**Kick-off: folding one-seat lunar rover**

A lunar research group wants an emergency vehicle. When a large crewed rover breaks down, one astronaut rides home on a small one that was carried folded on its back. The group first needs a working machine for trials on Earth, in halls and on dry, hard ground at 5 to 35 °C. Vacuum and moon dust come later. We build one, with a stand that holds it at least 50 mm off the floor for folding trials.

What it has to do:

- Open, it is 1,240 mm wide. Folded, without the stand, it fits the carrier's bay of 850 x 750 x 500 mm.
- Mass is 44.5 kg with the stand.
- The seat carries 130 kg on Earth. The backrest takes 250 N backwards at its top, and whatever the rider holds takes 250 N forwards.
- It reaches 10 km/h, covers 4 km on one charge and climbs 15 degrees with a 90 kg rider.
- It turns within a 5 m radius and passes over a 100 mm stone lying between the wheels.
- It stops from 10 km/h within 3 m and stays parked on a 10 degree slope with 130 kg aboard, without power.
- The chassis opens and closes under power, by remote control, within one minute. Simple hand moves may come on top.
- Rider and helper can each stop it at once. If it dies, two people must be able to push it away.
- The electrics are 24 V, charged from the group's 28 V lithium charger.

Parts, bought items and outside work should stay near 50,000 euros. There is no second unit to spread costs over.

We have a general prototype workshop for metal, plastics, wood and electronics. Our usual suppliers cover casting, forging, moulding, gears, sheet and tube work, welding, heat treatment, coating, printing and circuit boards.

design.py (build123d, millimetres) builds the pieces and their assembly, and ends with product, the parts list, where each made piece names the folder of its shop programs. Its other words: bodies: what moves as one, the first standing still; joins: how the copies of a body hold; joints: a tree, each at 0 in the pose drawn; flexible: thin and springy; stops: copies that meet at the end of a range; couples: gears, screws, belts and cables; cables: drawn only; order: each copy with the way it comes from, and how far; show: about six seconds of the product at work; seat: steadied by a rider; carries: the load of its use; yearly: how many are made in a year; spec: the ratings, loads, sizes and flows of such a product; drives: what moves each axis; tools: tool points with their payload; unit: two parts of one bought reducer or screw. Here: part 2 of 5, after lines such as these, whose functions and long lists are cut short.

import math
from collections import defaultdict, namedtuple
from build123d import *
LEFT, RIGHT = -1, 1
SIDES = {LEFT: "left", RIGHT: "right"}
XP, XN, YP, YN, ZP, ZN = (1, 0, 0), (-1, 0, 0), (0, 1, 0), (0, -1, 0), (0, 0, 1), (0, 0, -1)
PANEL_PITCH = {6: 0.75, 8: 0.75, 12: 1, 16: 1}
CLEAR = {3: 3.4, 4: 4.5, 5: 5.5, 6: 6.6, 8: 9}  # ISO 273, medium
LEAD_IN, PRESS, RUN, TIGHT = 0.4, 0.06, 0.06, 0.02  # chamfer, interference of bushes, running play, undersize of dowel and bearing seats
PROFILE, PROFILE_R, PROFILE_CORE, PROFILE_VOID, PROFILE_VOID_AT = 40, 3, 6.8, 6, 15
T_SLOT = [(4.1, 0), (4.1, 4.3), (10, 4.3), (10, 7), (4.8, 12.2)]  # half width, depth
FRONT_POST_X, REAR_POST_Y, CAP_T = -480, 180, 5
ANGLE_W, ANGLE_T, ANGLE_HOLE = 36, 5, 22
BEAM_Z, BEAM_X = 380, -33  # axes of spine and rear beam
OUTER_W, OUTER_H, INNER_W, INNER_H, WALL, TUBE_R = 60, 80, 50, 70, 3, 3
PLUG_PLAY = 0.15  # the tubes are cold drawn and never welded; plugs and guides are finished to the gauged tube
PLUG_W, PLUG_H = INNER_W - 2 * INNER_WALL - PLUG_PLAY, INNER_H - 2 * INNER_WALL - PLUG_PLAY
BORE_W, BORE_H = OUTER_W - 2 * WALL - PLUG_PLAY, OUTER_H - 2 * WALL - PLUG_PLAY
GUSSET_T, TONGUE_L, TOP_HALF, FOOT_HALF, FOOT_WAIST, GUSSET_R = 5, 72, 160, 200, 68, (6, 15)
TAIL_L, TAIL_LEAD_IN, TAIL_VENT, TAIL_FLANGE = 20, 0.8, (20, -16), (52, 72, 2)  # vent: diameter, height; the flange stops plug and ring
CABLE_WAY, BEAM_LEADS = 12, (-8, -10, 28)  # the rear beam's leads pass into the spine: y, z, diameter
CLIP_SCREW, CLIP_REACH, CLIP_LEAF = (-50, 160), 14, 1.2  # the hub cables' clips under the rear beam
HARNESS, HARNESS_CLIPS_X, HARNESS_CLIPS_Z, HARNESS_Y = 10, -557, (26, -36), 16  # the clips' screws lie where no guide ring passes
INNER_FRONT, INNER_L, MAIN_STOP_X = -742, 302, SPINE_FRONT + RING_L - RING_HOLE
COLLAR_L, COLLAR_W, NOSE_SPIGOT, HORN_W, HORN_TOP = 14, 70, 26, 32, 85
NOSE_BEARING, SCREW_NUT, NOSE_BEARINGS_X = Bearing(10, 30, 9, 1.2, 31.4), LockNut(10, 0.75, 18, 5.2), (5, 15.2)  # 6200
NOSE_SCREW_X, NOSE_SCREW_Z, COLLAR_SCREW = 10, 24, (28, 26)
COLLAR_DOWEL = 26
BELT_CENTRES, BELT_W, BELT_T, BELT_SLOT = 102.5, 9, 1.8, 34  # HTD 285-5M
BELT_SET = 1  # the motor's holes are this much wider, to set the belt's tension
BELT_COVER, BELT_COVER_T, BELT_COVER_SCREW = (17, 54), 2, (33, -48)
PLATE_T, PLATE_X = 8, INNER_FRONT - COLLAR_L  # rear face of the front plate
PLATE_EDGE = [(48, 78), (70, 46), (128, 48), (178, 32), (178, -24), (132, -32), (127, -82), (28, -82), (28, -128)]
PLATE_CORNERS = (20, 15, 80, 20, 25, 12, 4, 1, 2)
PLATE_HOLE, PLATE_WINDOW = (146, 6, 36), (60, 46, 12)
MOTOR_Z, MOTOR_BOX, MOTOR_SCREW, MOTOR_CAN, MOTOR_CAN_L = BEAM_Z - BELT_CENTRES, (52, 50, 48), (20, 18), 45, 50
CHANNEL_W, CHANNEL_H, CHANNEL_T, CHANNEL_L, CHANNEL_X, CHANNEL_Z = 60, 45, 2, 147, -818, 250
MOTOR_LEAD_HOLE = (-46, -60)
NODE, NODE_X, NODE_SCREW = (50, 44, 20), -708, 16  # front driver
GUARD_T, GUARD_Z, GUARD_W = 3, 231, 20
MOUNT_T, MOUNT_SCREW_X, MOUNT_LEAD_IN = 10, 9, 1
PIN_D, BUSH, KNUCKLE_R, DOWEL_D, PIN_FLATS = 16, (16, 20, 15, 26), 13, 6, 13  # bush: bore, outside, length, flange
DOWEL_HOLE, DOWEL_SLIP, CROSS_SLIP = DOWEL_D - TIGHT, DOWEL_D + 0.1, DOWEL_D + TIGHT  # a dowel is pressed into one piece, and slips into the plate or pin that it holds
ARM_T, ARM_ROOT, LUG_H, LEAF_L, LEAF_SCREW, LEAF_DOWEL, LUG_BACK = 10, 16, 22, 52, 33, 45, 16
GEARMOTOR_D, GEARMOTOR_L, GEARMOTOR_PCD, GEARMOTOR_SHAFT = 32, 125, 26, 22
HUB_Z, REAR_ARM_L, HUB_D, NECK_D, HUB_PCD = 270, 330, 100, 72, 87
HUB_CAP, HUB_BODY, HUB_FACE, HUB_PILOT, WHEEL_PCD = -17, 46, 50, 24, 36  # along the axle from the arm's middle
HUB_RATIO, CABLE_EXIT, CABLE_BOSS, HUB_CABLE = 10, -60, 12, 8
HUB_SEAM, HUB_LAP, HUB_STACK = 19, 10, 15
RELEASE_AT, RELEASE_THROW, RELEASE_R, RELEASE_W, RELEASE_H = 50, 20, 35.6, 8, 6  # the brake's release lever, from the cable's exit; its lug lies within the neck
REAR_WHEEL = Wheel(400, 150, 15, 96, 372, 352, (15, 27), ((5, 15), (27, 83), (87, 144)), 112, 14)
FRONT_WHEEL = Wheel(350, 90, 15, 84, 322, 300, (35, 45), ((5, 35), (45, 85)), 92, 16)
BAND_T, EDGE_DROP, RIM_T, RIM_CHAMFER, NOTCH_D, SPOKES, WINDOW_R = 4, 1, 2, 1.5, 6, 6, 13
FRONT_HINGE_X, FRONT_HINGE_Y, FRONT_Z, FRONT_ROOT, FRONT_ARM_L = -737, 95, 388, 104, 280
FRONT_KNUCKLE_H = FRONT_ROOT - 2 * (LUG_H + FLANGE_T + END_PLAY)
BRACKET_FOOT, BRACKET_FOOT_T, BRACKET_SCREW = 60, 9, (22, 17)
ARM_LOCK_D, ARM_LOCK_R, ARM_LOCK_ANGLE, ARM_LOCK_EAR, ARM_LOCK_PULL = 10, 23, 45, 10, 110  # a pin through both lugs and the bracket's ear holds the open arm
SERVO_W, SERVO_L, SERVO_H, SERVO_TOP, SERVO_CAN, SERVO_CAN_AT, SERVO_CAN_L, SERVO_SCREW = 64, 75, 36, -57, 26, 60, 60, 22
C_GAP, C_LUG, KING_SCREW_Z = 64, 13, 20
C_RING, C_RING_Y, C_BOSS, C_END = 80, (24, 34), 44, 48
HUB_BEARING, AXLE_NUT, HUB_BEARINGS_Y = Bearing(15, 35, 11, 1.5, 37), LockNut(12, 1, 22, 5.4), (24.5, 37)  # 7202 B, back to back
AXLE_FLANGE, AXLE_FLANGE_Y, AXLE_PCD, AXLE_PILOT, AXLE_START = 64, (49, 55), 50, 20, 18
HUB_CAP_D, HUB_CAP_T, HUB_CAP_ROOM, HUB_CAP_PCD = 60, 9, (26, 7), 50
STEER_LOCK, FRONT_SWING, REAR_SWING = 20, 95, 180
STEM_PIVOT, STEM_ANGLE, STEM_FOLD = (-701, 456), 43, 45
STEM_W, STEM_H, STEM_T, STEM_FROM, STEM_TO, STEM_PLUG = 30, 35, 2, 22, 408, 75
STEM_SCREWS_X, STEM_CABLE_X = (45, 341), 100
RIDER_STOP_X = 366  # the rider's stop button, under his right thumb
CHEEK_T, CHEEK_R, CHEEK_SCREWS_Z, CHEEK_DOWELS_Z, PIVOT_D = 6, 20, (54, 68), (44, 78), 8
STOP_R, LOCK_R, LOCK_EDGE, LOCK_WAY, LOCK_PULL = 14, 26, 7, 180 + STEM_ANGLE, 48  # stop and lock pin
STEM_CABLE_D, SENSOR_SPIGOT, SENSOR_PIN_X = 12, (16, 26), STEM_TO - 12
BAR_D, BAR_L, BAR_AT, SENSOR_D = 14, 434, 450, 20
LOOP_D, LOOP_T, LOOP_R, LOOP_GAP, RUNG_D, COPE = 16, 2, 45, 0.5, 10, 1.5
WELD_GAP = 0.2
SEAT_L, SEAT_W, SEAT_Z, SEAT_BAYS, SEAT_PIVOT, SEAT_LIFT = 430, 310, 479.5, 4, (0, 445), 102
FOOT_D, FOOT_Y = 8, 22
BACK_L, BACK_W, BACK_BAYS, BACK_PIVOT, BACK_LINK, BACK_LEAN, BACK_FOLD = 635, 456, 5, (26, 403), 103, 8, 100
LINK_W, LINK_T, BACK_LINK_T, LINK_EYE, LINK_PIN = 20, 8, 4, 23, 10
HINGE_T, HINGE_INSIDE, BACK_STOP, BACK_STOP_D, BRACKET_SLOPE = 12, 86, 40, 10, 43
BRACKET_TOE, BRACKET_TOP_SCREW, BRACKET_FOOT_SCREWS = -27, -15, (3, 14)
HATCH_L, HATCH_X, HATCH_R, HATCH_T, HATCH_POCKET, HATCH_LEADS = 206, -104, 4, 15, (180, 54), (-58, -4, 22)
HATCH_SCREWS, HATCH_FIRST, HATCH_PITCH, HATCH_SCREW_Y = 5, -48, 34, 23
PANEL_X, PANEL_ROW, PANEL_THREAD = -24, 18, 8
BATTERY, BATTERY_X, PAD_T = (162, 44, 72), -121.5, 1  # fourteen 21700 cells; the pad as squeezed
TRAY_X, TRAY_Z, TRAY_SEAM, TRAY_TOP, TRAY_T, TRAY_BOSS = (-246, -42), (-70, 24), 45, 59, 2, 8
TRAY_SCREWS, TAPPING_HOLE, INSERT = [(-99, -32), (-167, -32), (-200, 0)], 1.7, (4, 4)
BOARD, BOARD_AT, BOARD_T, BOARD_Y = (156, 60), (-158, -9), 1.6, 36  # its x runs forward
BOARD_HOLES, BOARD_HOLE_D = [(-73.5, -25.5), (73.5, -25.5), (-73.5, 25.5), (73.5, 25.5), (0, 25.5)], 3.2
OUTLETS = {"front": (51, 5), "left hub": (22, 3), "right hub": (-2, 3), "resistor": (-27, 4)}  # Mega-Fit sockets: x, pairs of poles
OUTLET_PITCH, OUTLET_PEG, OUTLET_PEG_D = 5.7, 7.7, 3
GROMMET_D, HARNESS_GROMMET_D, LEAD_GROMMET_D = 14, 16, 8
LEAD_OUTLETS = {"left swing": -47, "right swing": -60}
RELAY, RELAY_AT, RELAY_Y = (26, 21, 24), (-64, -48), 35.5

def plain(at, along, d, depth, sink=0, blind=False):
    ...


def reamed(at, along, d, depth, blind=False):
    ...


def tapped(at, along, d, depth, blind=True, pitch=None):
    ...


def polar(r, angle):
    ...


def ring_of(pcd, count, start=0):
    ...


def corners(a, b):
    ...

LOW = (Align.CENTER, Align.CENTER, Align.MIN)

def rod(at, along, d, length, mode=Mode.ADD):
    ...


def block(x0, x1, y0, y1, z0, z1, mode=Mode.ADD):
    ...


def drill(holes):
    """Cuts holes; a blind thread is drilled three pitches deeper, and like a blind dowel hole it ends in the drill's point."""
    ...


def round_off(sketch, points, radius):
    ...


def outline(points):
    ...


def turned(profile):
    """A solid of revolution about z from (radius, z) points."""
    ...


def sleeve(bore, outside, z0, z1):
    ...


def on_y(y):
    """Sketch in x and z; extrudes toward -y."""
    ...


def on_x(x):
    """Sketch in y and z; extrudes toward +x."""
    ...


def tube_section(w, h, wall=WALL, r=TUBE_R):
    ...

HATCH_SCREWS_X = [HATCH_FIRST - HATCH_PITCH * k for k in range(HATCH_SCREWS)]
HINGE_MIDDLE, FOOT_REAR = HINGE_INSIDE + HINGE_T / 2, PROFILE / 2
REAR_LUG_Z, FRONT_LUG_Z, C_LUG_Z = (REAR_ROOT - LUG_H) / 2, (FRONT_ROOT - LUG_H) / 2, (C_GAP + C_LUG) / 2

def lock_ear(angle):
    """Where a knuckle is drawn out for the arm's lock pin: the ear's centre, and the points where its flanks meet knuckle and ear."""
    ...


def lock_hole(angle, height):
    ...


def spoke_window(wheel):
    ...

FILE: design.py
def drum(wheel, pilot, holes):
    """One-piece spoked drum about z; the face nearest its arm is z = 0."""
    edge, seat, lip, c = wheel.d / 2 - EDGE_DROP, wheel.d / 2 - BAND_T, wheel.lip / 2, RIM_CHAMFER
    with BuildPart() as part:
        add(turned([(lip + c, 0), (edge - c, 0), (edge, c), (edge, wheel.edge), (seat, wheel.edge), (seat, wheel.w - wheel.edge), (edge, wheel.w - wheel.edge),
                    (edge, wheel.w - c), (edge - c, wheel.w), (lip + c, wheel.w), (lip, wheel.w - c), (lip, wheel.web[1]),
                    (pilot / 2, wheel.web[1]), (pilot / 2, wheel.web[0]), (lip, wheel.web[0]), (lip, c)]))
        for z0, z1 in wheel.recesses:
            rod((0, 0, z0), ZP, 2 * (seat - RIM_T), z1 - z0, Mode.SUBTRACT)
        with BuildSketch(Plane.XY.offset(wheel.web[0])):
            with PolarLocations(0, SPOKES):
                add(spoke_window(wheel))
        extrude(amount=wheel.web[1] - wheel.web[0], mode=Mode.SUBTRACT)
        with PolarLocations(wheel.d / 2, wheel.notches, 180 / wheel.notches):
            Cylinder(NOTCH_D / 2, wheel.w, align=LOW, mode=Mode.SUBTRACT)
        drill(holes)
    return part.part


def wheel_holes(wheel, pcd, screw):
    return [plain((x, y, wheel.web[1]), ZN, CLEAR[screw], wheel.web[1] - wheel.web[0]) for x, y in ring_of(pcd, SPOKES)]


REAR_WHEEL_HOLES, FRONT_WHEEL_HOLES = wheel_holes(REAR_WHEEL, WHEEL_PCD, 6), wheel_holes(FRONT_WHEEL, AXLE_PCD, 5)


def make_rear_wheel():
    return drum(REAR_WHEEL, HUB_PILOT, REAR_WHEEL_HOLES)


def make_front_wheel():
    return drum(FRONT_WHEEL, AXLE_PILOT, FRONT_WHEEL_HOLES)


def band(wheel):
    return sleeve(wheel.d - 2 * BAND_T, wheel.d, wheel.edge + 0.1, wheel.w - wheel.edge - 0.1)


def make_rear_tread():
    return band(REAR_WHEEL)


def make_front_tread():
    return band(FRONT_WHEEL)


# ---------------------------------------------------------------- nose

COLLAR_HOLES = [tapped((-COLLAR_L, y, z), XP, 6, COLLAR_L, False) for y, z in corners(*COLLAR_SCREW)]
COLLAR_DOWELS = [reamed((-COLLAR_L, s * COLLAR_DOWEL, 0), XP, DOWEL_HOLE, COLLAR_L) for s in SIDES]
HORN_DOWELS = [reamed((-COLLAR_L / 2, HORN_W / 2, z), YN, DOWEL_HOLE, HORN_W) for z in CHEEK_DOWELS_Z]
NOSE_HOLES = [*COLLAR_HOLES, *COLLAR_DOWELS, *HORN_DOWELS, *[plain((-COLLAR_L / 2, HORN_W / 2, z), YN, CLEAR[6], HORN_W) for z in CHEEK_SCREWS_Z],
              *[tapped((NOSE_SCREW_X, s * PLUG_W / 2, z), (0, -s, 0), 6, 11.5) for s in SIDES for z in (-NOSE_SCREW_Z, NOSE_SCREW_Z)]]


GROOVE_PLAY = 0.1
NOSE_GROOVE = NOSE_BEARINGS_X[1] - NOSE_BEARING.ring - GROOVE_PLAY / 2


def bearing_bore(along, bearing, start, groove, end):
    """One seat for two bearings, with a retaining ring's groove between them and a lead-in at each mouth."""
    r, g, w, c = (bearing.outside - TIGHT) / 2, bearing.groove / 2, bearing.ring + GROOVE_PLAY, LEAD_IN
    profile = [(0, start), (r + c, start), (r, start + c), (r, groove), (g, groove), (g, groove + w), (r, groove + w), (r, end - c), (r + c, end), (0, end)]
    add(Plane((0, 0, 0), z_dir=along) * turned(profile), mode=Mode.SUBTRACT)


def make_nose_block():
    """Closes the inner beam (its mouth is x = 0) and holds the lead screw's bearings."""
    with BuildPart() as part:
        with BuildSketch(on_x(-COLLAR_L)) as collar:
            Rectangle(COLLAR_W, INNER_H)
            Rectangle(HORN_W, HORN_TOP, align=(Align.CENTER, Align.MIN))
            round_off(collar, corners(COLLAR_W / 2, INNER_H / 2), 4)
            round_off(collar, [(s * HORN_W / 2, INNER_H / 2) for s in SIDES], 2.2)
            with Locations((0, -INNER_H / 2)):  # the belt's way
                SlotCenterToCenter(INNER_H, BELT_SLOT, rotation=90, mode=Mode.SUBTRACT)
        extrude(amount=COLLAR_L)
        with BuildSketch(on_x(0)):
            RectangleRounded(PLUG_W, PLUG_H, 1)
        extrude(amount=NOSE_SPIGOT)
        chamfer(part.edges().group_by(Axis.X)[-1], TAIL_LEAD_IN)
        bearing_bore(XP, NOSE_BEARING, 0, NOSE_GROOVE, NOSE_SPIGOT)
        drill(NOSE_HOLES)
    return part.part


def through_plate(y, z, d, kind=plain):
    return kind((-PLATE_T, y, z), XP, d, PLATE_T)


SERVO_Z = FRONT_Z + SERVO_TOP - SERVO_H / 2
PLATE_NOSE = [through_plate(*h.at[1:], CLEAR[6]) for h in COLLAR_HOLES]
PLATE_BRACKET = {s: [through_plate(s * FRONT_HINGE_Y + y, FRONT_Z - BEAM_Z + z, CLEAR[6]) for y, z in corners(*BRACKET_SCREW)] for s in SIDES}
PLATE_SERVO = {s: [through_plate(s * FRONT_HINGE_Y + y, SERVO_Z - BEAM_Z + z, CLEAR[5]) for y, z in corners(SERVO_SCREW, 9)] for s in SIDES}
PLATE_MOTOR = [plain((0, y, z - BELT_CENTRES), XN, CLEAR[4] + BELT_SET, PLATE_T) for y, z in corners(*MOTOR_SCREW)]
PLATE_NOSE_DOWELS = [through_plate(*h.at[1:], DOWEL_SLIP, reamed) for h in COLLAR_DOWELS]
PLATE_BRACKET_DOWELS = {s: [through_plate(s * FRONT_HINGE_Y + k * BRACKET_SCREW[0], FRONT_Z - BEAM_Z, DOWEL_SLIP, reamed) for k in SIDES] for s in SIDES}
PLATE_COVER = [tapped((0, s * BELT_COVER_SCREW[0], BELT_COVER_SCREW[1]), XN, 4, PLATE_T, False) for s in SIDES]
PLATE_HATCH, PLATE_LEADS = through_plate(0, 0, BELT_SLOT), through_plate(*MOTOR_LEAD_HOLE, CABLE_WAY)  # the upper pulley slides out of the belt by the first
PLATE_CHANNEL = [tapped((-PLATE_T / 2, s * PLATE_EDGE[-1][0], z - BEAM_Z), (0, -s, 0), 4, 7.5) for s in SIDES for z in (MOTOR_Z - 9, MOTOR_Z + 9)]
FRONT_PLATE_HOLES = [*PLATE_NOSE, *PLATE_BRACKET[LEFT], *PLATE_BRACKET[RIGHT], *PLATE_SERVO[LEFT], *PLATE_SERVO[RIGHT], *PLATE_MOTOR, *PLATE_CHANNEL,
                     *PLATE_NOSE_DOWELS, *PLATE_BRACKET_DOWELS[LEFT], *PLATE_BRACKET_DOWELS[RIGHT], *PLATE_COVER, PLATE_HATCH, PLATE_LEADS, through_plate(0, -BELT_CENTRES, 17 + BELT_SET)]


def make_front_plate():
    with BuildPart() as part:
        with BuildSketch(on_x(-PLATE_T)) as sketch:
            add(outline(PLATE_EDGE + [(-y, z) for y, z in reversed(PLATE_EDGE)]))
            for (y, z), radius in zip(PLATE_EDGE, PLATE_CORNERS):
                round_off(sketch, [(s * y, z) for s in SIDES], radius)
            with Locations([(s * PLATE_HOLE[0], PLATE_HOLE[1]) for s in SIDES]):
                Circle(PLATE_HOLE[2] / 2, mode=Mode.SUBTRACT)
            with Locations((0, PLATE_WINDOW[0])):
                SlotOverall(*PLATE_WINDOW[1:], mode=Mode.SUBTRACT)
        extrude(amount=PLATE_T)
        drill(FRONT_PLATE_HOLES)
    return part.part


BELT_COVER_EAR = 4
BELT_COVER_HOLES = [plain((BELT_COVER_EAR, *h.at[1:]), XN, CLEAR[4], BELT_COVER_EAR) for h in PLATE_COVER]


def make_belt_cover():
    """Stands behind the front plate, between the channel's floor and the inner beam."""
    (deep, wide), t, low, high = BELT_COVER, BELT_COVER_T, CHANNEL_Z + CHANNEL_T + 1 - BEAM_Z, -INNER_H / 2 - 0.5
    with BuildPart() as part:
        block(0, deep, -wide / 2, wide / 2, low, high)
        fillet(part.edges().filter_by(Axis.Z).sort_by(Axis.X)[-2:], 2 * t)
        with BuildSketch(on_x(0)):
            with Locations((0, BELT_COVER_SCREW[1])):
                SlotCenterToCenter(2 * BELT_COVER_SCREW[0], 11)
        extrude(amount=BELT_COVER_EAR)
        block(0, deep - t, t - wide / 2, wide / 2 - t, low, high, Mode.SUBTRACT)
        drill(BELT_COVER_HOLES)
    return part.part


BRACKET_BACK = PLATE_X - FRONT_HINGE_X
BRACKET_HOLES = [reamed((0, 0, FRONT_KNUCKLE_H / 2), ZN, BUSH[1], FRONT_KNUCKLE_H), lock_hole(FRONT_SWING - ARM_LOCK_ANGLE, FRONT_KNUCKLE_H),
                 *[tapped((BRACKET_BACK, y, z), XP, 6, BRACKET_FOOT_T, False) for y, z in corners(*BRACKET_SCREW)],
                 *[reamed((BRACKET_BACK, s * BRACKET_SCREW[0], 0), XP, DOWEL_HOLE, BRACKET_FOOT_T) for s in SIDES]]


def make_hinge_bracket():
    (centre, (inner, (start, end))), foot = lock_ear(FRONT_SWING - ARM_LOCK_ANGLE), BRACKET_BACK + BRACKET_FOOT_T
    crotch = (foot, end.Y + (foot - end.X) * (end.Y - start[1]) / (end.X - start[0]))
    with BuildPart() as part:
        with BuildSketch() as sketch:
            Circle(KNUCKLE_R)
            Rectangle(-BRACKET_BACK, KNUCKLE_R, align=Align.MAX)
            with Locations(centre):
                Circle(ARM_LOCK_EAR)
            add(outline([*inner, end, crotch, (foot, 0)]))
            with Locations((BRACKET_BACK, 0)):
                Rectangle(BRACKET_FOOT_T, BRACKET_FOOT, align=(Align.MIN, Align.CENTER))
            round_off(sketch, [crotch, (foot, -KNUCKLE_R)], 5.2)
        extrude(amount=FRONT_KNUCKLE_H / 2, both=True)
        drill(BRACKET_HOLES)
    return part.part


NODE_SCREWS_X = (NODE_X - NODE_SCREW, NODE_X + NODE_SCREW)
CHANNEL_SIDE_HOLES = [plain((PLATE_X - PLATE_T / 2 - CHANNEL_X, math.copysign(CHANNEL_W / 2, h.at[1]), h.at[2] + BEAM_Z - CHANNEL_Z), h.along, CLEAR[4], CHANNEL_T) for h in PLATE_CHANNEL]
HARNESS_TIE_X = CHANNEL_X + CHANNEL_L - 6
CHANNEL_HOLES = [*CHANNEL_SIDE_HOLES, *[plain((x - CHANNEL_X, 0, 0), ZP, CLEAR[4], CHANNEL_T) for x in NODE_SCREWS_X],
                 *[plain((HARNESS_TIE_X - CHANNEL_X, HARNESS_Y + s * (HARNESS / 2 + 1), 0), ZP, CLEAR[4], CHANNEL_T) for s in SIDES]]


def make_motor_channel():
    with BuildPart() as part:
        block(0, CHANNEL_L, -CHANNEL_W / 2, CHANNEL_W / 2, 0, CHANNEL_H)
        block(0, CHANNEL_L, CHANNEL_T - CHANNEL_W / 2, CHANNEL_W / 2 - CHANNEL_T, CHANNEL_T, CHANNEL_H, Mode.SUBTRACT)
        drill(CHANNEL_HOLES)
    return part.part


def make_guard():
    """Skid bar under the two swing motors."""
    tip, apex = (FRONT_HINGE_X + SERVO_CAN_AT - NODE_X, FRONT_HINGE_Y), (-NODE_SCREW - 14, 0)
    with BuildPart() as part:
        with BuildSketch():
            for s in SIDES:
                SlotCenterPoint(((apex[0] + tip[0]) / 2, s * tip[1] / 2), apex, GUARD_W)
            with Locations((-7, 0)):
                SlotCenterToCenter(2 * NODE_SCREW + 14, GUARD_W)
        extrude(amount=GUARD_T)
        drill([plain((x - NODE_X, 0, 0), ZP, CLEAR[4], GUARD_T) for x in NODE_SCREWS_X])
    return part.part


SPACER_D, SPACER_L = 12, CHANNEL_Z - GUARD_Z - GUARD_T


def make_guard_spacer():
    return sleeve(CLEAR[4], SPACER_D, 0, SPACER_L)


# ---------------------------------------------------------------- steering knuckle

C_TOP, HUB_GROOVE = C_GAP / 2 + C_LUG, HUB_BEARINGS_Y[1] - HUB_BEARING.ring - GROOVE_PLAY / 2
CAP_SCREWS = ring_of(HUB_CAP_PCD, 2)
C_ARM_HOLES = [*[reamed((0, 0, s * C_TOP), (0, 0, -s), PIN_D, C_LUG) for s in SIDES], reamed((KNUCKLE_R, 0, C_LUG_Z), XN, DOWEL_HOLE, 2 * KNUCKLE_R)._replace(sink=0),
               *[tapped((x, C_RING_Y[0], z), YP, 3, C_RING_Y[1] - C_RING_Y[0], False) for x, z in CAP_SCREWS]]


def make_c_arm():
    """Kingpin along z, wheel axle along y."""
    with BuildPart() as part:
        with BuildSketch(on_y(C_RING_Y[1])) as ring:
            Circle(C_RING / 2)
            Rectangle(2 * KNUCKLE_R, 2 * C_TOP)
            round_off(ring, corners(KNUCKLE_R, C_RING / 2 - 2), 4.2)
        extrude(amount=C_RING_Y[1] - C_RING_Y[0])
        for s in SIDES:
            with BuildSketch(Plane.XY.offset(s * C_LUG_Z)):
                Circle(KNUCKLE_R)
                Rectangle(2 * KNUCKLE_R, C_RING_Y[0], align=(Align.CENTER, Align.MIN))
            extrude(amount=C_LUG / 2, both=True)
        rod((0, C_RING_Y[1], 0), YP, C_BOSS, C_END - C_RING_Y[1])
        bearing_bore(YP, HUB_BEARING, C_RING_Y[0], HUB_GROOVE, C_END)
        drill(C_ARM_HOLES)
    return part.part


AXLE_HOLES = [tapped((x, y, AXLE_FLANGE_Y[1]), ZN, 5, AXLE_FLANGE_Y[1] - AXLE_FLANGE_Y[0], False) for x, y in ring_of(AXLE_PCD, SPOKES)]


def axle_profile():
    t, r, pilot, (a, b), step = AXLE_NUT.thread / 2, HUB_BEARING.bore / 2, (AXLE_PILOT - RUN) / 2, AXLE_FLANGE_Y, HUB_BEARINGS_Y[0] + 3
    return [(0, AXLE_START), (t - 1, AXLE_START), (t, AXLE_START + 1), (t, step), (r - LEAD_IN, step), (r, step + LEAD_IN), (r, C_END), (10, C_END), (10, a),
            (AXLE_FLANGE / 2, a), (AXLE_FLANGE / 2, b), (pilot, b), (pilot, b + 8 - LEAD_IN), (pilot - LEAD_IN, b + 8), (0, b + 8)]


def make_stub_axle():
    with BuildPart() as part:
        add(turned(axle_profile()))
        drill(AXLE_HOLES)
    return part.part


HUB_CAP_HOLES = [plain((x, y, HUB_CAP_T), ZN, CLEAR[3], HUB_CAP_T) for x, y in CAP_SCREWS]


def hub_cap_profile():
    r, room, depth = HUB_CAP_D / 2, HUB_CAP_ROOM[0] / 2, HUB_CAP_ROOM[1]
    return [(room, 0), (r, 0), (r, HUB_CAP_T - 1), (r - 1, HUB_CAP_T), (0, HUB_CAP_T), (0, depth), (room, depth)]


def make_hub_cap():
    with BuildPart() as part:
        add(turned(hub_cap_profile()))
        drill(HUB_CAP_HOLES)
    return part.part


# ---------------------------------------------------------------- handlebar (x runs up the stem from its pivot)

STEM_BORE_W, STEM_BORE_H = STEM_W - 2 * STEM_T - PLUG_PLAY, STEM_H - 2 * STEM_T - PLUG_PLAY
STEM_SCREWS = [plain((x, s * STEM_W / 2, 0), (0, -s, 0), CLEAR[5], STEM_T) for x in STEM_SCREWS_X for s in SIDES]
STEM_PIN = plain((SENSOR_PIN_X, STEM_W / 2, 0), YN, DOWEL_D + 0.2, STEM_W)
STEM_BUTTON = plain((RIDER_STOP_X, STEM_W / 2, 0), YN, 16.2, STEM_T)
STEM_HOLES = [*STEM_SCREWS, STEM_PIN, STEM_BUTTON, plain((STEM_CABLE_X, STEM_W / 2, 0), YN, STEM_CABLE_D, STEM_T)]


def make_stem():
    with BuildPart() as part:
        extrude(on_x(STEM_FROM) * tube_section(STEM_W, STEM_H, STEM_T, STEM_T), STEM_TO - STEM_FROM)
        drill(STEM_HOLES)
    return part.part


LOCK_ANGLES = (LOCK_WAY - STEM_ANGLE, LOCK_WAY - STEM_ANGLE + STEM_FOLD)
LOCKS = [polar(LOCK_R, a) for a in LOCK_ANGLES]
HEEL_HOLES = [reamed((0, STEM_W / 2, 0), YN, PIVOT_D + 0.1, STEM_W), *[reamed((x, STEM_W / 2, z), YN, DOWEL_D + 0.1, STEM_W) for x, z in LOCKS],
              tapped((STEM_SCREWS_X[0], STEM_BORE_W / 2, 0), YN, 5, STEM_BORE_W, False)]


def make_stem_heel():
    """The stop pin runs in the slot; the lock pin enters one hole when open and the other when folded."""
    (a, b), flank = LOCK_ANGLES, math.degrees(math.acos((STEM_H / 2 - LOCK_EDGE) / LOCK_R))
    upper, lower = [Vector(lock) + polar(LOCK_EDGE, way) for lock, way in zip(LOCKS, (a - flank, b + flank))]
    with BuildPart() as part:
        with BuildSketch(on_y(0)):
            Circle(STEM_H / 2)
            Rectangle(STEM_FROM, STEM_H, align=(Align.MIN, Align.CENTER))
            SlotArc(Edge.make_circle(LOCK_R, start_angle=a, end_angle=b), 2 * LOCK_EDGE)
            add(outline([polar(STEM_H / 2, a - flank), upper, *LOCKS, lower, polar(STEM_H / 2, b + flank)]))
            SlotArc(Edge.make_circle(STOP_R, start_angle=a, end_angle=b), DOWEL_D + 0.1, mode=Mode.SUBTRACT)
        extrude(amount=STEM_W / 2, both=True)
        with BuildSketch(on_x(STEM_FROM)):
            RectangleRounded(STEM_BORE_W, STEM_BORE_H, 1)
        extrude(amount=STEM_SCREWS_X[0] - STEM_FROM + 8)
        drill(HEEL_HOLES)
    return part.part


HEAD_HOLES = [plain((STEM_TO + 2, 0, 0), XN, SENSOR_SPIGOT[0], STEM_TO + 16 - RIDER_STOP_X, SENSOR_SPIGOT[0] + 2 * LEAD_IN, True), plain((STEM_TO + 2, 0, 0), XN, 8, STEM_PLUG + 2),
              tapped((STEM_SCREWS_X[1], STEM_BORE_W / 2, 0), YN, 5, STEM_BORE_W, False), reamed((SENSOR_PIN_X, STEM_BORE_W / 2, 0), YN, DOWEL_HOLE, STEM_BORE_W),
              tapped((RIDER_STOP_X, STEM_BORE_W / 2, 0), YN, 16, 10.5, False, PANEL_PITCH[16])]


def make_stem_head():
    with BuildPart() as part:
        with BuildSketch(on_x(STEM_TO - STEM_PLUG)):
            RectangleRounded(STEM_BORE_W, STEM_BORE_H, 1)
        extrude(amount=STEM_PLUG)
        with BuildSketch(on_x(STEM_TO)):
            RectangleRounded(STEM_W, STEM_H, STEM_T)
        extrude(amount=2)
        drill(HEAD_HOLES)
    return part.part


CHEEK_X = INNER_FRONT - COLLAR_L / 2 - STEM_PIVOT[0]
CHEEK_SCREWS = [(CHEEK_X, BEAM_Z + z - STEM_PIVOT[1]) for z in CHEEK_SCREWS_Z]
CHEEK_HOLES = [*[plain((x, CHEEK_T / 2, z), YN, CLEAR[6], CHEEK_T) for x, z in CHEEK_SCREWS], plain((0, CHEEK_T / 2, 0), YN, PIVOT_D + 0.1, CHEEK_T),
               *[reamed((x, CHEEK_T / 2, z), YN, d, CHEEK_T) for (x, z), d in ((polar(STOP_R, LOCK_WAY), DOWEL_HOLE), (polar(LOCK_R, LOCK_WAY), DOWEL_D + 0.1))]]
CHEEK_DOWELS = [reamed((CHEEK_X, CHEEK_T / 2, BEAM_Z + z - STEM_PIVOT[1]), YN, DOWEL_SLIP, CHEEK_T) for z in CHEEK_DOWELS_Z]  # they take the stem's moment


def make_stem_cheek():
    front, foot, top = CHEEK_X - COLLAR_L / 2, BEAM_Z + INNER_H / 2 + 2.5 - STEM_PIVOT[1], BEAM_Z + HORN_TOP - STEM_PIVOT[1]
    with BuildPart() as part:
        with BuildSketch(on_y(0)) as sketch:
            Circle(CHEEK_R)
            add(outline([(front, foot), (front + 24, foot), polar(CHEEK_R, -60), polar(CHEEK_R, 100), (front, top)]))
            round_off(sketch, [(front, foot), (front + 24, foot), (front, top)], 3)
        extrude(amount=CHEEK_T / 2, both=True)
        drill(CHEEK_HOLES + CHEEK_DOWELS)
    return part.part


def make_friction_washer():
    return sleeve(PIVOT_D + 0.4, 21, 0, (HORN_W - STEM_W) / 2)


def make_handlebar():
    with BuildPart() as part:
        Cylinder(BAR_D / 2, BAR_L)
        chamfer(part.edges().filter_by(GeomType.CIRCLE), 1)
    return part.part


# ---------------------------------------------------------------- seat and backrest (x runs from the hinged bar to the free one)


def tube_loop(length, width):
    with BuildPart() as part:
        with BuildLine() as path:
            FilletPolyline((length, LOOP_GAP / 2), (length, width / 2), (0, width / 2), (0, -width / 2), (length, -width / 2), (length, -LOOP_GAP / 2), radius=LOOP_R)
        with BuildSketch(Plane(path.line @ 0, z_dir=path.line % 0)):
            Circle(LOOP_D / 2)
            Circle(LOOP_D / 2 - LOOP_T, mode=Mode.SUBTRACT)
        sweep()
    return part.part


def make_seat_loop():
    return tube_loop(SEAT_L, SEAT_W)


def make_back_loop():
    return tube_loop(BACK_L, BACK_W)


Rung = namedtuple("Rung", "d wall span meets")  # span: between the axes of what it meets, whose diameters follow
SEAT_BAR = Rung(12, 2, SEAT_L, (LOOP_D, LOOP_D))
SEAT_RUNG = Rung(RUNG_D, 2, SEAT_W / 2, (SEAT_BAR.d, LOOP_D))
BACK_RUNG = Rung(RUNG_D, 1.5, BACK_W, (LOOP_D, LOOP_D))
SEAT_FOOT = Rung(FOOT_D, 0, SEAT_Z - BEAM_Z - OUTER_H / 2, (LOOP_D, 0))


def rung_ends(rung):
    return [(d / 2 - COPE) * bool(d) for d in rung.meets]


def coped(rung):
    """Along x, with saddles about z."""
    a, b = rung_ends(rung)
    with BuildPart() as part:
        rod((a, 0, 0), XP, rung.d, rung.span - a - b)
        if rung.wall:
            rod((0, 0, 0), XP, rung.d - 2 * rung.wall, rung.span, Mode.SUBTRACT)
        for x, d in zip((0, rung.span), rung.meets):
            if d:
                rod((x, 0, -rung.d), ZP, d + 2 * WELD_GAP, 2 * rung.d, Mode.SUBTRACT)
    return part.part


def make_seat_bar():
    return coped(SEAT_BAR)


def make_seat_rung():
    return coped(SEAT_RUNG)


def make_back_rung():
    return coped(BACK_RUNG)


def make_seat_foot():  # under the seat's front bar, ahead of the folded handlebar's path
    return coped(SEAT_FOOT)


def link_holes(thickness):
    return [reamed((0, thickness / 2, 0), YN, LINK_PIN + 0.15, thickness)]


def hinge_link(length, thickness, eye=0):
    """Its far end is a saddle for the loop's bar, or an eye round it."""
    with BuildPart() as part:
        with BuildSketch(on_y(0)):
            Circle(LINK_W / 2)
            Rectangle(length - 1, LINK_W, align=(Align.MIN, Align.CENTER))
            with Locations((length, 0)):
                if eye:
                    Circle(eye / 2)
                Circle(LOOP_D / 2 + WELD_GAP, mode=Mode.SUBTRACT)
        extrude(amount=thickness / 2, both=True)
        drill(link_holes(thickness))
    return part.part


def make_seat_link():
    return hinge_link(SEAT_Z - SEAT_PIVOT[1], LINK_T)


def make_back_link():
    return hinge_link(BACK_LINK, BACK_LINK_T, LINK_EYE)


BEAM_REAR, PLATE_TOP, BRACKET_DROP = BEAM_X + OUTER_W / 2, BEAM_Z + OUTER_H / 2 + GUSSET_T, OUTER_H + GUSSET_T
BACK_STOP_AT = tuple(p + a + b for p, a, b in zip(BACK_PIVOT, polar(BACK_STOP, -BACK_LEAN), polar((LINK_W + BACK_STOP_D) / 2, -BACK_LEAN - 90)))
BRACKET_STOP = reamed((BACK_STOP_AT[0], HINGE_T / 2, BACK_STOP_AT[1] - PLATE_TOP), YN, BACK_STOP_D - TIGHT, HINGE_T)

SEAT_BRACKET_HOLES = [*[reamed((x, HINGE_T / 2, z - PLATE_TOP), YN, LINK_PIN, HINGE_T) for x, z in (SEAT_PIVOT, BACK_PIVOT)], BRACKET_STOP,
                      tapped((BRACKET_TOP_SCREW, 0, 0), ZP, 5, 12.5), *[tapped((x, 0, -BRACKET_DROP), ZP, 5, 12.5) for x in BRACKET_FOOT_SCREWS]]


def make_seat_bracket():
    """Ties the top plate (z = 0) to the bottom plate behind the beam; the raised seat's rear bar rests on its slope."""
    crown, toe = SEAT_PIVOT[1] + 11 - PLATE_TOP, (BACK_STOP_AT[0] + 11, BACK_STOP_AT[1] - 11 - PLATE_TOP)
    rest = Vector(SEAT_PIVOT[0], SEAT_PIVOT[1] - PLATE_TOP) + polar(SEAT_Z - SEAT_PIVOT[1], 90 - SEAT_LIFT) - polar(LOOP_D / 2, 90 - BRACKET_SLOPE)
    fall = math.tan(math.radians(BRACKET_SLOPE))
    rounded = [(-9, crown), (rest.X - (crown - rest.Y) / fall, crown), (toe[0], rest.Y - (toe[0] - rest.X) * fall), toe]
    with BuildPart() as part:
        with BuildSketch(on_y(0)) as sketch:
            add(outline([(BRACKET_TOE, 0), (BRACKET_TOE, 12), *rounded, (FOOT_REAR, toe[1] - 12), (FOOT_REAR, -BRACKET_DROP), (BEAM_REAR, -BRACKET_DROP), (BEAM_REAR, 0)]))
            round_off(sketch, [*rounded, (FOOT_REAR, toe[1] - 12)], 8)
        extrude(amount=HINGE_T / 2, both=True)
        drill(SEAT_BRACKET_HOLES)
    return part.part


# ---------------------------------------------------------------- electronics (x = 0 is the face of the spine plug)

HATCH_FACE, HATCH_INSIDE = OUTER_W / 2, OUTER_W / 2 - HATCH_T
BATTERY_FACE, TRAY_FLOOR = WALL - OUTER_W / 2 + PAD_T + BATTERY[1], OUTER_W / 2 + TRAY_T
PANEL_HOLES = [tapped((PANEL_X, HATCH_FACE, z), YN, d, WALL, False, PANEL_PITCH[d]) for z, d in ((PANEL_ROW, 12), (0, 6), (-PANEL_ROW, 8))]  # main switch, antenna, charge socket
HATCH_LEAD_HOLE = plain((HATCH_LEADS[0], HATCH_FACE, HATCH_LEADS[1]), YN, HATCH_LEADS[2], WALL)
HATCH_TRAY_HOLES = [tapped((x, HATCH_FACE, z), YN, 4, 7.5) for x, z in TRAY_SCREWS]
HATCH_EDGE_HOLES = [tapped((x, HATCH_SCREW_Y, s * BORE_H / 2), (0, 0, -s), 5, (BORE_H - HATCH_POCKET[1]) / 2, False) for x in HATCH_SCREWS_X for s in SIDES]
BATTERY_BAY = [BATTERY_X + s * (BATTERY[0] / 2 + 0.3) for s in SIDES]


def make_hatch():
    """Stands in for the spine's wall and carries its shear; it presses the battery on to the far wall, which cools it."""
    with BuildPart() as part:
        with BuildSketch(on_y(HATCH_FACE)):
            with Locations((HATCH_X, 0)):
                RectangleRounded(HATCH_L - 2 * PLUG_PLAY, BORE_H, HATCH_R)
        extrude(amount=HATCH_T)
        with BuildSketch(on_y(HATCH_FACE - WALL)):
            with Locations((HATCH_X, 0)):
                RectangleRounded(*HATCH_POCKET, 6.5)
        extrude(amount=HATCH_T, mode=Mode.SUBTRACT)
        block(*BATTERY_BAY, HATCH_INSIDE, BATTERY_FACE, -OUTER_H, OUTER_H, Mode.SUBTRACT)
        drill([*PANEL_HOLES, HATCH_LEAD_HOLE, *HATCH_TRAY_HOLES, *HATCH_EDGE_HOLES])
    return part.part


BOARD_POSTS = [(BOARD_AT[0] - x, BOARD_AT[1] + z) for x, z in BOARD_HOLES]
RELAY_SCREW = (RELAY_AT[0] - RELAY[0] / 2 - 5, RELAY_AT[1])
TRAY_MIDDLE, TRAY_SIZE = (sum(TRAY_X) / 2, sum(TRAY_Z) / 2), (TRAY_X[1] - TRAY_X[0], TRAY_Z[1] - TRAY_Z[0])
LID_SCREWS = [(TRAY_MIDDLE[0] + x, TRAY_MIDDLE[1] + z) for x, z in corners(*[(v - TRAY_BOSS) / 2 - 0.5 for v in TRAY_SIZE])]
TRAY_HOLES = [plain((x, TRAY_FLOOR, z), YN, CLEAR[4], TRAY_T) for x, z in TRAY_SCREWS]
TRAY_INSERTS = [plain((x, TRAY_SEAM, z), YN, INSERT[0], INSERT[1] + 2, blind=True) for x, z in LID_SCREWS]
LID_HOLES = [plain((x, TRAY_TOP, z), YN, CLEAR[3], TRAY_TOP - TRAY_SEAM) for x, z in LID_SCREWS]
GROMMET_HOLES, HARNESS_GROMMET_HOLES, LEAD_GROMMET_HOLES = [[plain((BOARD_AT[0] - x, TRAY_SEAM, TRAY_Z[0]), ZP, d, TRAY_T) for x in row] for d, row in (
    (GROMMET_D, [OUTLETS[f"{n} hub"][0] for n in SIDES.values()]), (HARNESS_GROMMET_D, [OUTLETS[n][0] for n in ("front", "resistor")]), (LEAD_GROMMET_D, LEAD_OUTLETS.values()))]


def tray_half(closed):
    """One half of the box, from its closed face to the seam; the grommets are clamped between the two."""
    depth = abs(closed - TRAY_SEAM)
    with BuildPart() as part:
        with BuildSketch(on_y(max(closed, TRAY_SEAM))):
            with Locations(TRAY_MIDDLE):
                RectangleRounded(*TRAY_SIZE, TRAY_BOSS / 2)
        extrude(amount=depth)
        with BuildSketch(on_y(TRAY_SEAM)):
            with Locations(TRAY_MIDDLE):
                Rectangle(*[v - 2 * TRAY_T for v in TRAY_SIZE])
            with Locations(LID_SCREWS):
                Circle(TRAY_BOSS / 2, mode=Mode.SUBTRACT)
        extrude(amount=math.copysign(depth - TRAY_T, TRAY_SEAM - closed), mode=Mode.SUBTRACT)
        drill(GROMMET_HOLES + HARNESS_GROMMET_HOLES + LEAD_GROMMET_HOLES)
    return part.part


def make_tray():
    """Holds board and contactor, with every plug and fuse toward the lid; its collar lines the hatch's hole for the leads."""
    (x, z, collar), (relay_x, relay_z) = HATCH_LEADS, RELAY_AT
    with BuildPart() as part:
        add(tray_half(HATCH_FACE))
        rod((x, HATCH_FACE, z), YN, collar - 0.5, WALL + 1)
        block(RELAY_SCREW[0] - 4, relay_x + RELAY[0] / 2, TRAY_FLOOR, RELAY_Y, relay_z - 6, relay_z + 6)
        for post_x, post_z in BOARD_POSTS:
            rod((post_x, TRAY_FLOOR, post_z), YP, 7, BOARD_Y - TRAY_FLOOR)
        drill([plain((post_x, BOARD_Y, post_z), YN, TAPPING_HOLE, BOARD_Y - HATCH_FACE) for post_x, post_z in BOARD_POSTS])
        drill([plain((RELAY_SCREW[0], RELAY_Y, RELAY_SCREW[1]), YN, TAPPING_HOLE, RELAY_Y - HATCH_FACE), plain((x, TRAY_FLOOR, z), YN, collar - 4, TRAY_T + WALL + 1), *TRAY_HOLES, *TRAY_INSERTS])
    return part.part


def make_tray_lid():
    with BuildPart() as part:
        add(tray_half(TRAY_TOP))
        drill(LID_HOLES)
    return part.part


def make_control_board():
    with BuildPart() as part:
        with BuildSketch():
            Rectangle(*BOARD)
            with Locations(BOARD_HOLES):
                Circle(BOARD_HOLE_D / 2, mode=Mode.SUBTRACT)
            with Locations([(x + s * (pairs - 1) * OUTLET_PITCH / 2, OUTLET_PEG - BOARD[1] / 2) for x, pairs in OUTLETS.values() for s in SIDES]):
                Circle(OUTLET_PEG_D / 2, mode=Mode.SUBTRACT)
        extrude(amount=BOARD_T)
    return part.part


# ---------------------------------------------------------------- bought parts

HEADS = {"ISO7380": {3: (5.7, 1.65, 2), 4: (7.6, 2.2, 2.5), 5: (9.5, 2.75, 3), 6: (10.5, 3.3, 4), 8: (14, 4.4, 5)}, "ISO4762": {4: (7, 4, 3)},
         "ISO10642": {3: (6.72, 1.86, 2), 5: (11.2, 3.1, 3)}, "TAPPING": {2.2: (4.2, 1.8, 1.5)}, "ISO4026": {3: (3, 0, 1.5), 5: (5, 0, 2.5), 8: (8, 0, 4)}}
NUTS = {"ISO7040 M8": (8, 13, 9.2), "ISO7040 M6": (6, 10, 7)}
WASHER_T = 0.8


def hex_socket(top, key):
    with BuildSketch(Plane.XY.offset(top)) as socket:
        RegularPolygon(key / 2, 6, major_radius=False)
    extrude(socket.sketch, -key / 2, mode=Mode.SUBTRACT)


def make_standard(name):
    """A screw, nut or dowel from its standard's name."""
    norm, size = name.split()
    with BuildPart() as part:
        if name in NUTS:
            d, flats, height = NUTS[name]
            with BuildSketch():
                RegularPolygon(flats / 2, 6, major_radius=False)
                Circle(d / 2, mode=Mode.SUBTRACT)
            extrude(amount=height)
            add(turned([(0, 0), (flats / 2, 0), (flats * 0.6, flats * 0.07), (flats * 0.6, height - flats * 0.07), (flats / 2, height), (0, height)]), mode=Mode.INTERSECT)
        else:
            d, length = map(float, size.lstrip("M").split("x"))
            r, c = d / 2, d / 10
            if norm in ("ISO8734", "DIN7979"):
                add(turned([(0, 0), (r - c, 0), (r, c), (r, length - c), (r - c, length), (0, length)]))
                if norm == "DIN7979":
                    rod((0, 0, length), ZN, 3.3, 6, Mode.SUBTRACT)  # for the puller
            else:
                head, height, key = HEADS[norm][d]
                top = {"ISO10642": [(r, -height), (head / 2, 0), (0, 0)], "ISO4026": [(r, 0), (0, 0)], "ISO4762": [(r, 0), (head / 2, 0), (head / 2, height), (0, height)]}.get(
                    norm, [(r, 0), (head / 2, 0), (head / 2, height * 0.2), (head * 0.4, height * 0.65), (key * 0.65, height), (0, height)])
                add(turned([(0, -length), (r - c, -length), (r, c - length), *top]))
                hex_socket(top[-1][1], key)
    return part.part


def make_insert():  # without its knurl
    return sleeve(3, INSERT[0], -INSERT[1], 0)


def make_shoulder_screw(d, length, thread, thread_l, head):
    """The shoulder's end face is z = 0."""
    with BuildPart() as part:
        rod((0, 0, 0), ZN, thread, thread_l)
        rod((0, 0, 0), ZP, d - RUN, length)
        rod((0, 0, length), ZP, head, 3)
        hex_socket(length + 3, d / 2)
    return part.part


def make_ring(bearing, outer):
    bore, outside, width = bearing[:3]
    split = bore + 0.32 * (outside - bore)
    return sleeve(split + 0.6, outside, 0, width) if outer else sleeve(bore, split, 0, width)


def make_hub_ring(outer):
    bore, outside, width = HUB_BEARING[:3]
    pitch, play = (bore + outside) / 2, 0.02
    with BuildPart() as part:
        add(make_ring(HUB_BEARING, outer))
        if outer:
            add(sleeve(bore, pitch + 2 * play, width / 4 - play, 3 * width / 4 + play), mode=Mode.SUBTRACT)
        else:
            add(sleeve(bore, pitch, width / 4, 3 * width / 4))
    return part.part


def make_retaining_ring(bearing):
    with BuildPart() as part:
        add(sleeve(bearing.outside - 4.5, bearing.groove, 0, bearing.ring))
        block(0, bearing.outside, -2, 2, 0, bearing.ring, Mode.SUBTRACT)
    return part.part


def make_shim(bearing):
    return sleeve(bearing.bore + 0.1, bearing.bore + 6, 0, bearing.ring)


def make_lock_nut(nut):  # slotted, with a friction ring; it bears at z = 0
    r, R = nut.thread / 2, nut.outside / 2
    with BuildPart() as part:
        add(turned([(r, 0), (R - 1.5, 0), (R, -0.8), (R, -nut.height), (r, -nut.height)]))
        with PolarLocations(R, 4):
            Box(3, 3, 3 * nut.height, mode=Mode.SUBTRACT)
    return part.part


def make_lock_pin(d, grip):  # its head's face is z = 0
    r, end = (d - RUN) / 2, -grip - 3.5
    return turned([(0, end), (r - 0.6, end), (r, end + 0.6), (r, 0), (d / 2 + 1.5, 0), (d / 2 + 1.5, 6), (d / 2 + 4, 8), (d / 2 + 4, 11), (2.5, 11), (2.5, 12), (0, 12)])


def plug_nose(plug):
    """Along -x from x = 0; one corner is cut off as its key."""
    with BuildPart() as part:
        with BuildSketch(on_x(0)) as nose:
            Rectangle(plug.w, plug.h)
            chamfer(nose.vertices().group_by(Axis.X)[-1].sort_by(Axis.Y)[-1], 2)
        extrude(amount=-plug.nose)
    return part.part


def make_plug(plug):  # without its latch
    with BuildPart() as part:
        add(plug_nose(plug))
        block(0, plug.body, -plug.w / 2 - 1, plug.w / 2 + 1, -plug.h / 2 - 1, plug.h / 2 + 1)
    return part.part


ANGLE_HOLES = [plain((ANGLE_HOLE, 0, ANGLE_T), ZN, 8.5, ANGLE_T), plain((ANGLE_T, 0, ANGLE_HOLE), XN, 8.5, ANGLE_T)]


def make_corner_bracket():
    with BuildPart() as part:
        extrude(on_y(0) * outline([(0, 0), (PROFILE, 0), (PROFILE, ANGLE_T), (ANGLE_T, PROFILE), (0, PROFILE)]), ANGLE_W / 2, both=True)
        block(ANGLE_T, PROFILE, 4 - ANGLE_W / 2, ANGLE_W / 2 - 4, ANGLE_T, PROFILE, Mode.SUBTRACT)
        drill(ANGLE_HOLES)
    return part.part


T_NUT_HOLES = [tapped((0, 0, -3), ZN, 8, 7, False)]


def make_t_nut():  # slot 8; z = 0 is the profile's face
    half = [(3.9, -3), (3.9, -T_SLOT[1][1]), (8, -T_SLOT[1][1]), (8, -7.5), (5.8, -10)]
    with BuildPart() as part:
        extrude(on_x(0) * outline(half + [(-y, z) for y, z in reversed(half)]), 10, both=True)
        drill(T_NUT_HOLES)
    return part.part


def make_end_cap():
    with BuildPart() as part:
        with BuildSketch():
            RectangleRounded(PROFILE, PROFILE, PROFILE_R)
        extrude(amount=CAP_T)
        for x, y in corners(PROFILE_VOID_AT, PROFILE_VOID_AT):
            rod((x, y, 0), ZN, PROFILE_VOID + 0.08, 8)
    return part.part


def make_grommet(hole, wall, bore):
    r, lip = hole / 2, hole / 2 + 2
    return turned([(bore / 2, -1.5), (lip, -1.5), (lip, 0), (r, 0), (r, wall), (r + 0.7, wall), (r - 0.3, wall + 2), (bore / 2, wall + 2)])


def make_blanking_plug():  # of rubber, 1 mm over its hole
    r = BELT_SLOT / 2 + 0.5
    return turned([(0, 0), (r - 1.5, 0), (r - 1.5, 1 - PLATE_T), (r, 1 - PLATE_T), (r, 0), (r + 1.5, 0), (r + 1.5, 0.8), (r, 1.5), (0, 1.5)])


def make_cable_clip(d):
    """Hangs under z = 0; its screw is the z axis."""
    r = d / 2 + CLIP_LEAF
    with BuildPart() as part:
        with BuildSketch(on_y(0)):
            with Locations((-CLIP_REACH, -r)):
                Circle(r)
                Circle(d / 2, mode=Mode.SUBTRACT)
            with Locations((-CLIP_REACH, 0)):
                Rectangle(CLIP_REACH + 5, CLIP_LEAF, align=(Align.MIN, Align.MAX))
        extrude(amount=5, both=True)
        rod((0, 0, 0), ZN, CLEAR[4], CLIP_LEAF, Mode.SUBTRACT)
    return part.part


def make_cable_bush():
    r = CABLE_WAY / 2 + PRESS
    return turned([(r - 1, -MOUNT_T), (r, -MOUNT_T), (r, 0), (r + 1.5, 0), (r + 1.5, 1), (r - 1, 1)])


def make_cable_tie(length, width):
    """Drawn tight round this much; its head lies toward -x."""
    head = -length / 2 - 0.6
    with BuildPart() as part:
        with BuildSketch():
            RectangleRounded(length + 2, width + 2, 1.2)
            Rectangle(length, width, mode=Mode.SUBTRACT)
        extrude(amount=1.5, both=True)
        block(head - 4, head, -2.5, 2.5, -2.5, 2.5)
        block(head - 19, head - 4, -0.5, 0.5, -1.5, 1.5)
    return part.part


# Geared hub motor: z runs from the arm's middle plane to the wheel
HUB_CASE_HOLES = [tapped((x, y, ARM_T / 2), ZP, 4, 6.6, False) for x, y in ring_of(HUB_PCD, 6, 30)]
HUB_FLANGE_HOLES = [tapped((x, y, HUB_FACE), ZN, 6, 11, False) for x, y in ring_of(WHEEL_PCD, SPOKES)]
HUB_LAP_SCREWS = [plain((*polar(HUB_D / 2, a), HUB_SEAM + HUB_LAP / 2), (*polar(-1, a), 0), 3, 3.5) for a in range(0, 360, 60)]
STACK_Z, SUN_D, PLANET_D, PLANET_PIN, STATOR_SLOTS, MAGNETS = 18, 5, 20, 6, 18, 20
STACK_END = STACK_Z + HUB_STACK
GEAR_Z, OUTPUT_Z, PLANETS = (STACK_Z - 1, STACK_END - 2), STACK_END + 5, ring_of(SUN_D + PLANET_D, 3, 30)
BRAKE_D, BRAKE_BORE, BRAKE_Z, BRAKE_LEAF, BRAKE_GAP, BRAKE_SPRINGS = 63, 27, (-2, 8), 2, 0.2, ring_of(33, 6)  # 300 N of springs give 5 N m; drawn released
BRAKE_PCD, COVER_BORE = 58, 64.5
BRAKE_DISC_Z, BRAKE_POSTS = BRAKE_Z[0] - 2 * BRAKE_LEAF - BRAKE_GAP / 2, ring_of(BRAKE_PCD, 3)
RELEASE_Z = BRAKE_DISC_Z - BRAKE_GAP / 2 - 3 * BRAKE_LEAF / 2
RELEASE_HOLE = tapped((*polar(RELEASE_R, RELEASE_AT), RELEASE_Z), (*polar(-1, RELEASE_AT), 0), 3, 3.2, False)


def make_hub_case():
    r, neck, t, lap = HUB_D / 2, NECK_D / 2, ARM_T / 2, HUB_SEAM + HUB_LAP
    with BuildPart() as part:
        add(turned([(9.5, 1), (13, 1), (13, 8), (32, 8), (32, -t), (neck, -t), (neck, t), (r, t), (r, HUB_SEAM), (r - 1.5, HUB_SEAM), (r - 1.5, lap), (46.5, lap), (46.5, 12.5), (9.5, 12.5)]))
        drill(HUB_CASE_HOLES + HUB_LAP_SCREWS)
    return part.part


def make_hub_screw():
    with BuildPart() as part:
        add(turned([(0, -3.4), (1.5, -3.4), (1.5, 0), (2.8, 0), (2.8, 0.4), (1.5, 1.6), (0, 1.6)]))
        hex_socket(1.6, 2)
    return part.part


def make_brake_magnet():
    """Coil, springs and, on three posts, the plate that the disc is pressed against."""
    plate = BRAKE_DISC_Z - BRAKE_GAP / 2
    with BuildPart() as part:
        add(sleeve(BRAKE_BORE, BRAKE_D, *BRAKE_Z))
        add(sleeve(BRAKE_BORE, BRAKE_D, plate - BRAKE_LEAF, plate))
        for x, y in BRAKE_POSTS:
            rod((x, y, plate), ZP, 4, BRAKE_Z[0] - plate)
        drill([plain((x, y, BRAKE_Z[0]), ZP, 4, 7) for x, y in BRAKE_SPRINGS])
        with BuildSketch(Plane.XY.offset(plate)):
            for k in range(len(BRAKE_POSTS)):
                SlotArc(Edge.make_circle(BRAKE_PCD / 2, start_angle=RELEASE_AT + 120 * k, end_angle=RELEASE_AT + RELEASE_THROW + 120 * k), 3.2)
        extrude(amount=-BRAKE_LEAF, mode=Mode.SUBTRACT)
    return part.part


def release_finger(angle, length):
    with BuildSketch() as finger:
        Rectangle(length, RELEASE_W, angle, align=(Align.MIN, Align.CENTER))
    return finger.sketch


def make_brake_lever():  # its ball ramps and its switch are not drawn
    """Turned to the end of its slot, the ring's three pins lift the armature and stay in a notch; the driver then refuses to drive."""
    with BuildPart() as part:
        add(sleeve(BRAKE_PCD - 4, COVER_BORE - RUN, RELEASE_Z - BRAKE_LEAF / 2, RELEASE_Z + BRAKE_LEAF / 2))
        with BuildSketch(Plane.XY.offset(RELEASE_Z)):
            add(release_finger(RELEASE_AT, RELEASE_R))
            Circle(COVER_BORE / 2 - 0.1, mode=Mode.SUBTRACT)
        extrude(amount=RELEASE_H / 2, both=True)
        for x, y in ring_of(BRAKE_PCD, len(BRAKE_POSTS), RELEASE_AT):
            rod((x, y, RELEASE_Z), ZP, 3, BRAKE_Z[0] - BRAKE_LEAF - BRAKE_GAP - RELEASE_Z)
        drill([RELEASE_HOLE])
    return part.part


def make_brake_knob():  # screwed into the lever once the motor is in its arm
    r = RELEASE_W / 2
    return turned([(0, -3), (1.5, -3), (1.5, 0), (2.5, 0), (2.5, 2), (r, 3), (r, 13), (r - 1, 14), (0, 14)])


def make_brake_armature():
    with BuildPart() as part:
        add(sleeve(BRAKE_BORE, BRAKE_D, BRAKE_Z[0] - BRAKE_LEAF, BRAKE_Z[0]))
        drill([plain((x, y, BRAKE_Z[0]), ZN, 4.2, BRAKE_LEAF) for x, y in BRAKE_POSTS])
    return part.part


def make_brake_disc():
    with BuildPart() as part:
        with BuildSketch(Plane.XY.offset(BRAKE_DISC_Z)):
            Circle(26.5)
            Rectangle(7, 7, mode=Mode.SUBTRACT)
        extrude(amount=BRAKE_LEAF)
    return part.part


def make_hub_cover():
    r, t = NECK_D / 2, ARM_T / 2
    with BuildPart() as part:
        add(turned([(0, HUB_CAP), (r - 2, HUB_CAP), (r, HUB_CAP + 2), (r, -t), (0, -t)]))
        rod((r, 0, HUB_CAP + 1), ZP, CABLE_BOSS, -HUB_CAP - t - 3.6)
        rod((0, 0, HUB_CAP + 2), ZP, COVER_BORE, -HUB_CAP, Mode.SUBTRACT)
        with BuildSketch(Plane.XY.offset(RELEASE_Z)):  # the release lever's slot
            for k in range(3):
                add(release_finger(RELEASE_AT + k * RELEASE_THROW / 2, NECK_D))
        extrude(amount=RELEASE_H / 2 + RUN, both=True, mode=Mode.SUBTRACT)
    return part.part


def make_hub_driver():
    with BuildPart() as part:
        rod((0, 0, HUB_CAP + 5), ZP, 64, 1.6)
        with Locations([(x, y, HUB_CAP + 4) for x, y in ring_of(46, 6)]):
            Box(6, 6, 2)
        block(-5, 5, -5, 5, HUB_CAP + 3.5, HUB_CAP + 5)
    return part.part


def make_hub_shield():
    r, z = HUB_D / 2, OUTPUT_Z
    with BuildPart() as part:
        add(turned([(25, GEAR_Z[0]), (27, GEAR_Z[0]), (27, z - 2.5), (35, z - 2.5), (35, z + 1), (r - 1.5, z + 1), (r - 1.5, HUB_SEAM), (r - 0.3, HUB_SEAM), (r, HUB_SEAM + 0.3),
                    (r, HUB_BODY - 1), (r - 1, HUB_BODY), (33, HUB_BODY), (33, z - 0.4), (25, z - 0.4)]))
        drill(HUB_LAP_SCREWS)
    return part.part


def make_hub_stator():
    with BuildPart() as part:
        with BuildSketch(Plane.XY.offset(STACK_Z)):
            Circle(41)
            with PolarLocations(37, STATOR_SLOTS):
                Rectangle(14, 6, mode=Mode.SUBTRACT)
            Circle(27, mode=Mode.SUBTRACT)
        extrude(amount=HUB_STACK)
    return part.part


def make_hub_winding():
    with BuildPart() as part:
        add(sleeve(61, 78, STACK_Z - 2, STACK_END + 2))
        add(make_hub_stator(), mode=Mode.SUBTRACT)
    return part.part


def make_hall_board():
    with BuildPart() as part:
        add(sleeve(72, 93, OUTPUT_Z - 0.6, OUTPUT_Z + 1))
        block(-50, 0, -50, 50, OUTPUT_Z - 1, OUTPUT_Z + 2, Mode.SUBTRACT)
        with Locations([(*polar(43.5, a), OUTPUT_Z - 1.8) for a in (-24, 0, 24)]):
            Box(3, 4, 2.4)
    return part.part


def make_hub_rotor():
    """Magnet bell with its shaft, the sun gear and a square for the brake's disc."""
    with BuildPart() as part:
        add(turned([(0, 0), (5, 0), (5, 13.2), (46, 13.2), (46, STACK_END + 1), (41.5, STACK_END + 1), (41.5, 15), (SUN_D / 2, 15), (SUN_D / 2, GEAR_Z[1]), (0, GEAR_Z[1])]))
        block(-3.5, 3.5, -3.5, 3.5, BRAKE_DISC_Z - 1, 0)
        with Locations((0, 0, (STACK_Z + STACK_END + 1) / 2)), PolarLocations(42, MAGNETS):
            Box(4, 2, HUB_STACK + 3, mode=Mode.SUBTRACT)
    return part.part


def make_rotor_bearing():
    return sleeve(10.04, 19, 0, 5)


def make_ring_gear():
    return sleeve(SUN_D + 2 * PLANET_D, 50, *GEAR_Z)


def make_planet():
    return sleeve(PLANET_PIN, PLANET_D - 0.2, *GEAR_Z)


def make_planet_carrier():
    web, pilot = GEAR_Z[1] + 1, (HUB_PILOT - RUN) / 2
    with BuildPart() as part:
        add(turned([(0, web), (23, web), (23, OUTPUT_Z), (25, OUTPUT_Z), (25, HUB_FACE), (pilot, HUB_FACE), (pilot, HUB_FACE + 5), (0, HUB_FACE + 5)]))
        for x, y in PLANETS:
            rod((x, y, web), ZN, PLANET_PIN, web - GEAR_Z[0])
        drill(HUB_FLANGE_HOLES)
    return part.part


def make_cross_roller(outer):
    return sleeve(*((58.1, 66) if outer else (50, 58)), OUTPUT_Z, HUB_BODY)


GEARMOTOR_HOLES = [tapped((x, y, 0), ZN, 3, 7, False) for x, y in ring_of(GEARMOTOR_PCD, 4, 45)]


def make_gearmotor():  # gearhead, motor, and encoder with driver
    r = GEARMOTOR_D / 2
    with BuildPart() as part:
        add(turned([(4.03, 0), (r, 0), (r, -42), (r - 1, -42), (r - 1, -100), (r, -100), (r, -GEARMOTOR_L), (0, -GEARMOTOR_L), (0, -16), (4.03, -16)]))
        drill(GEARMOTOR_HOLES)
    return part.part
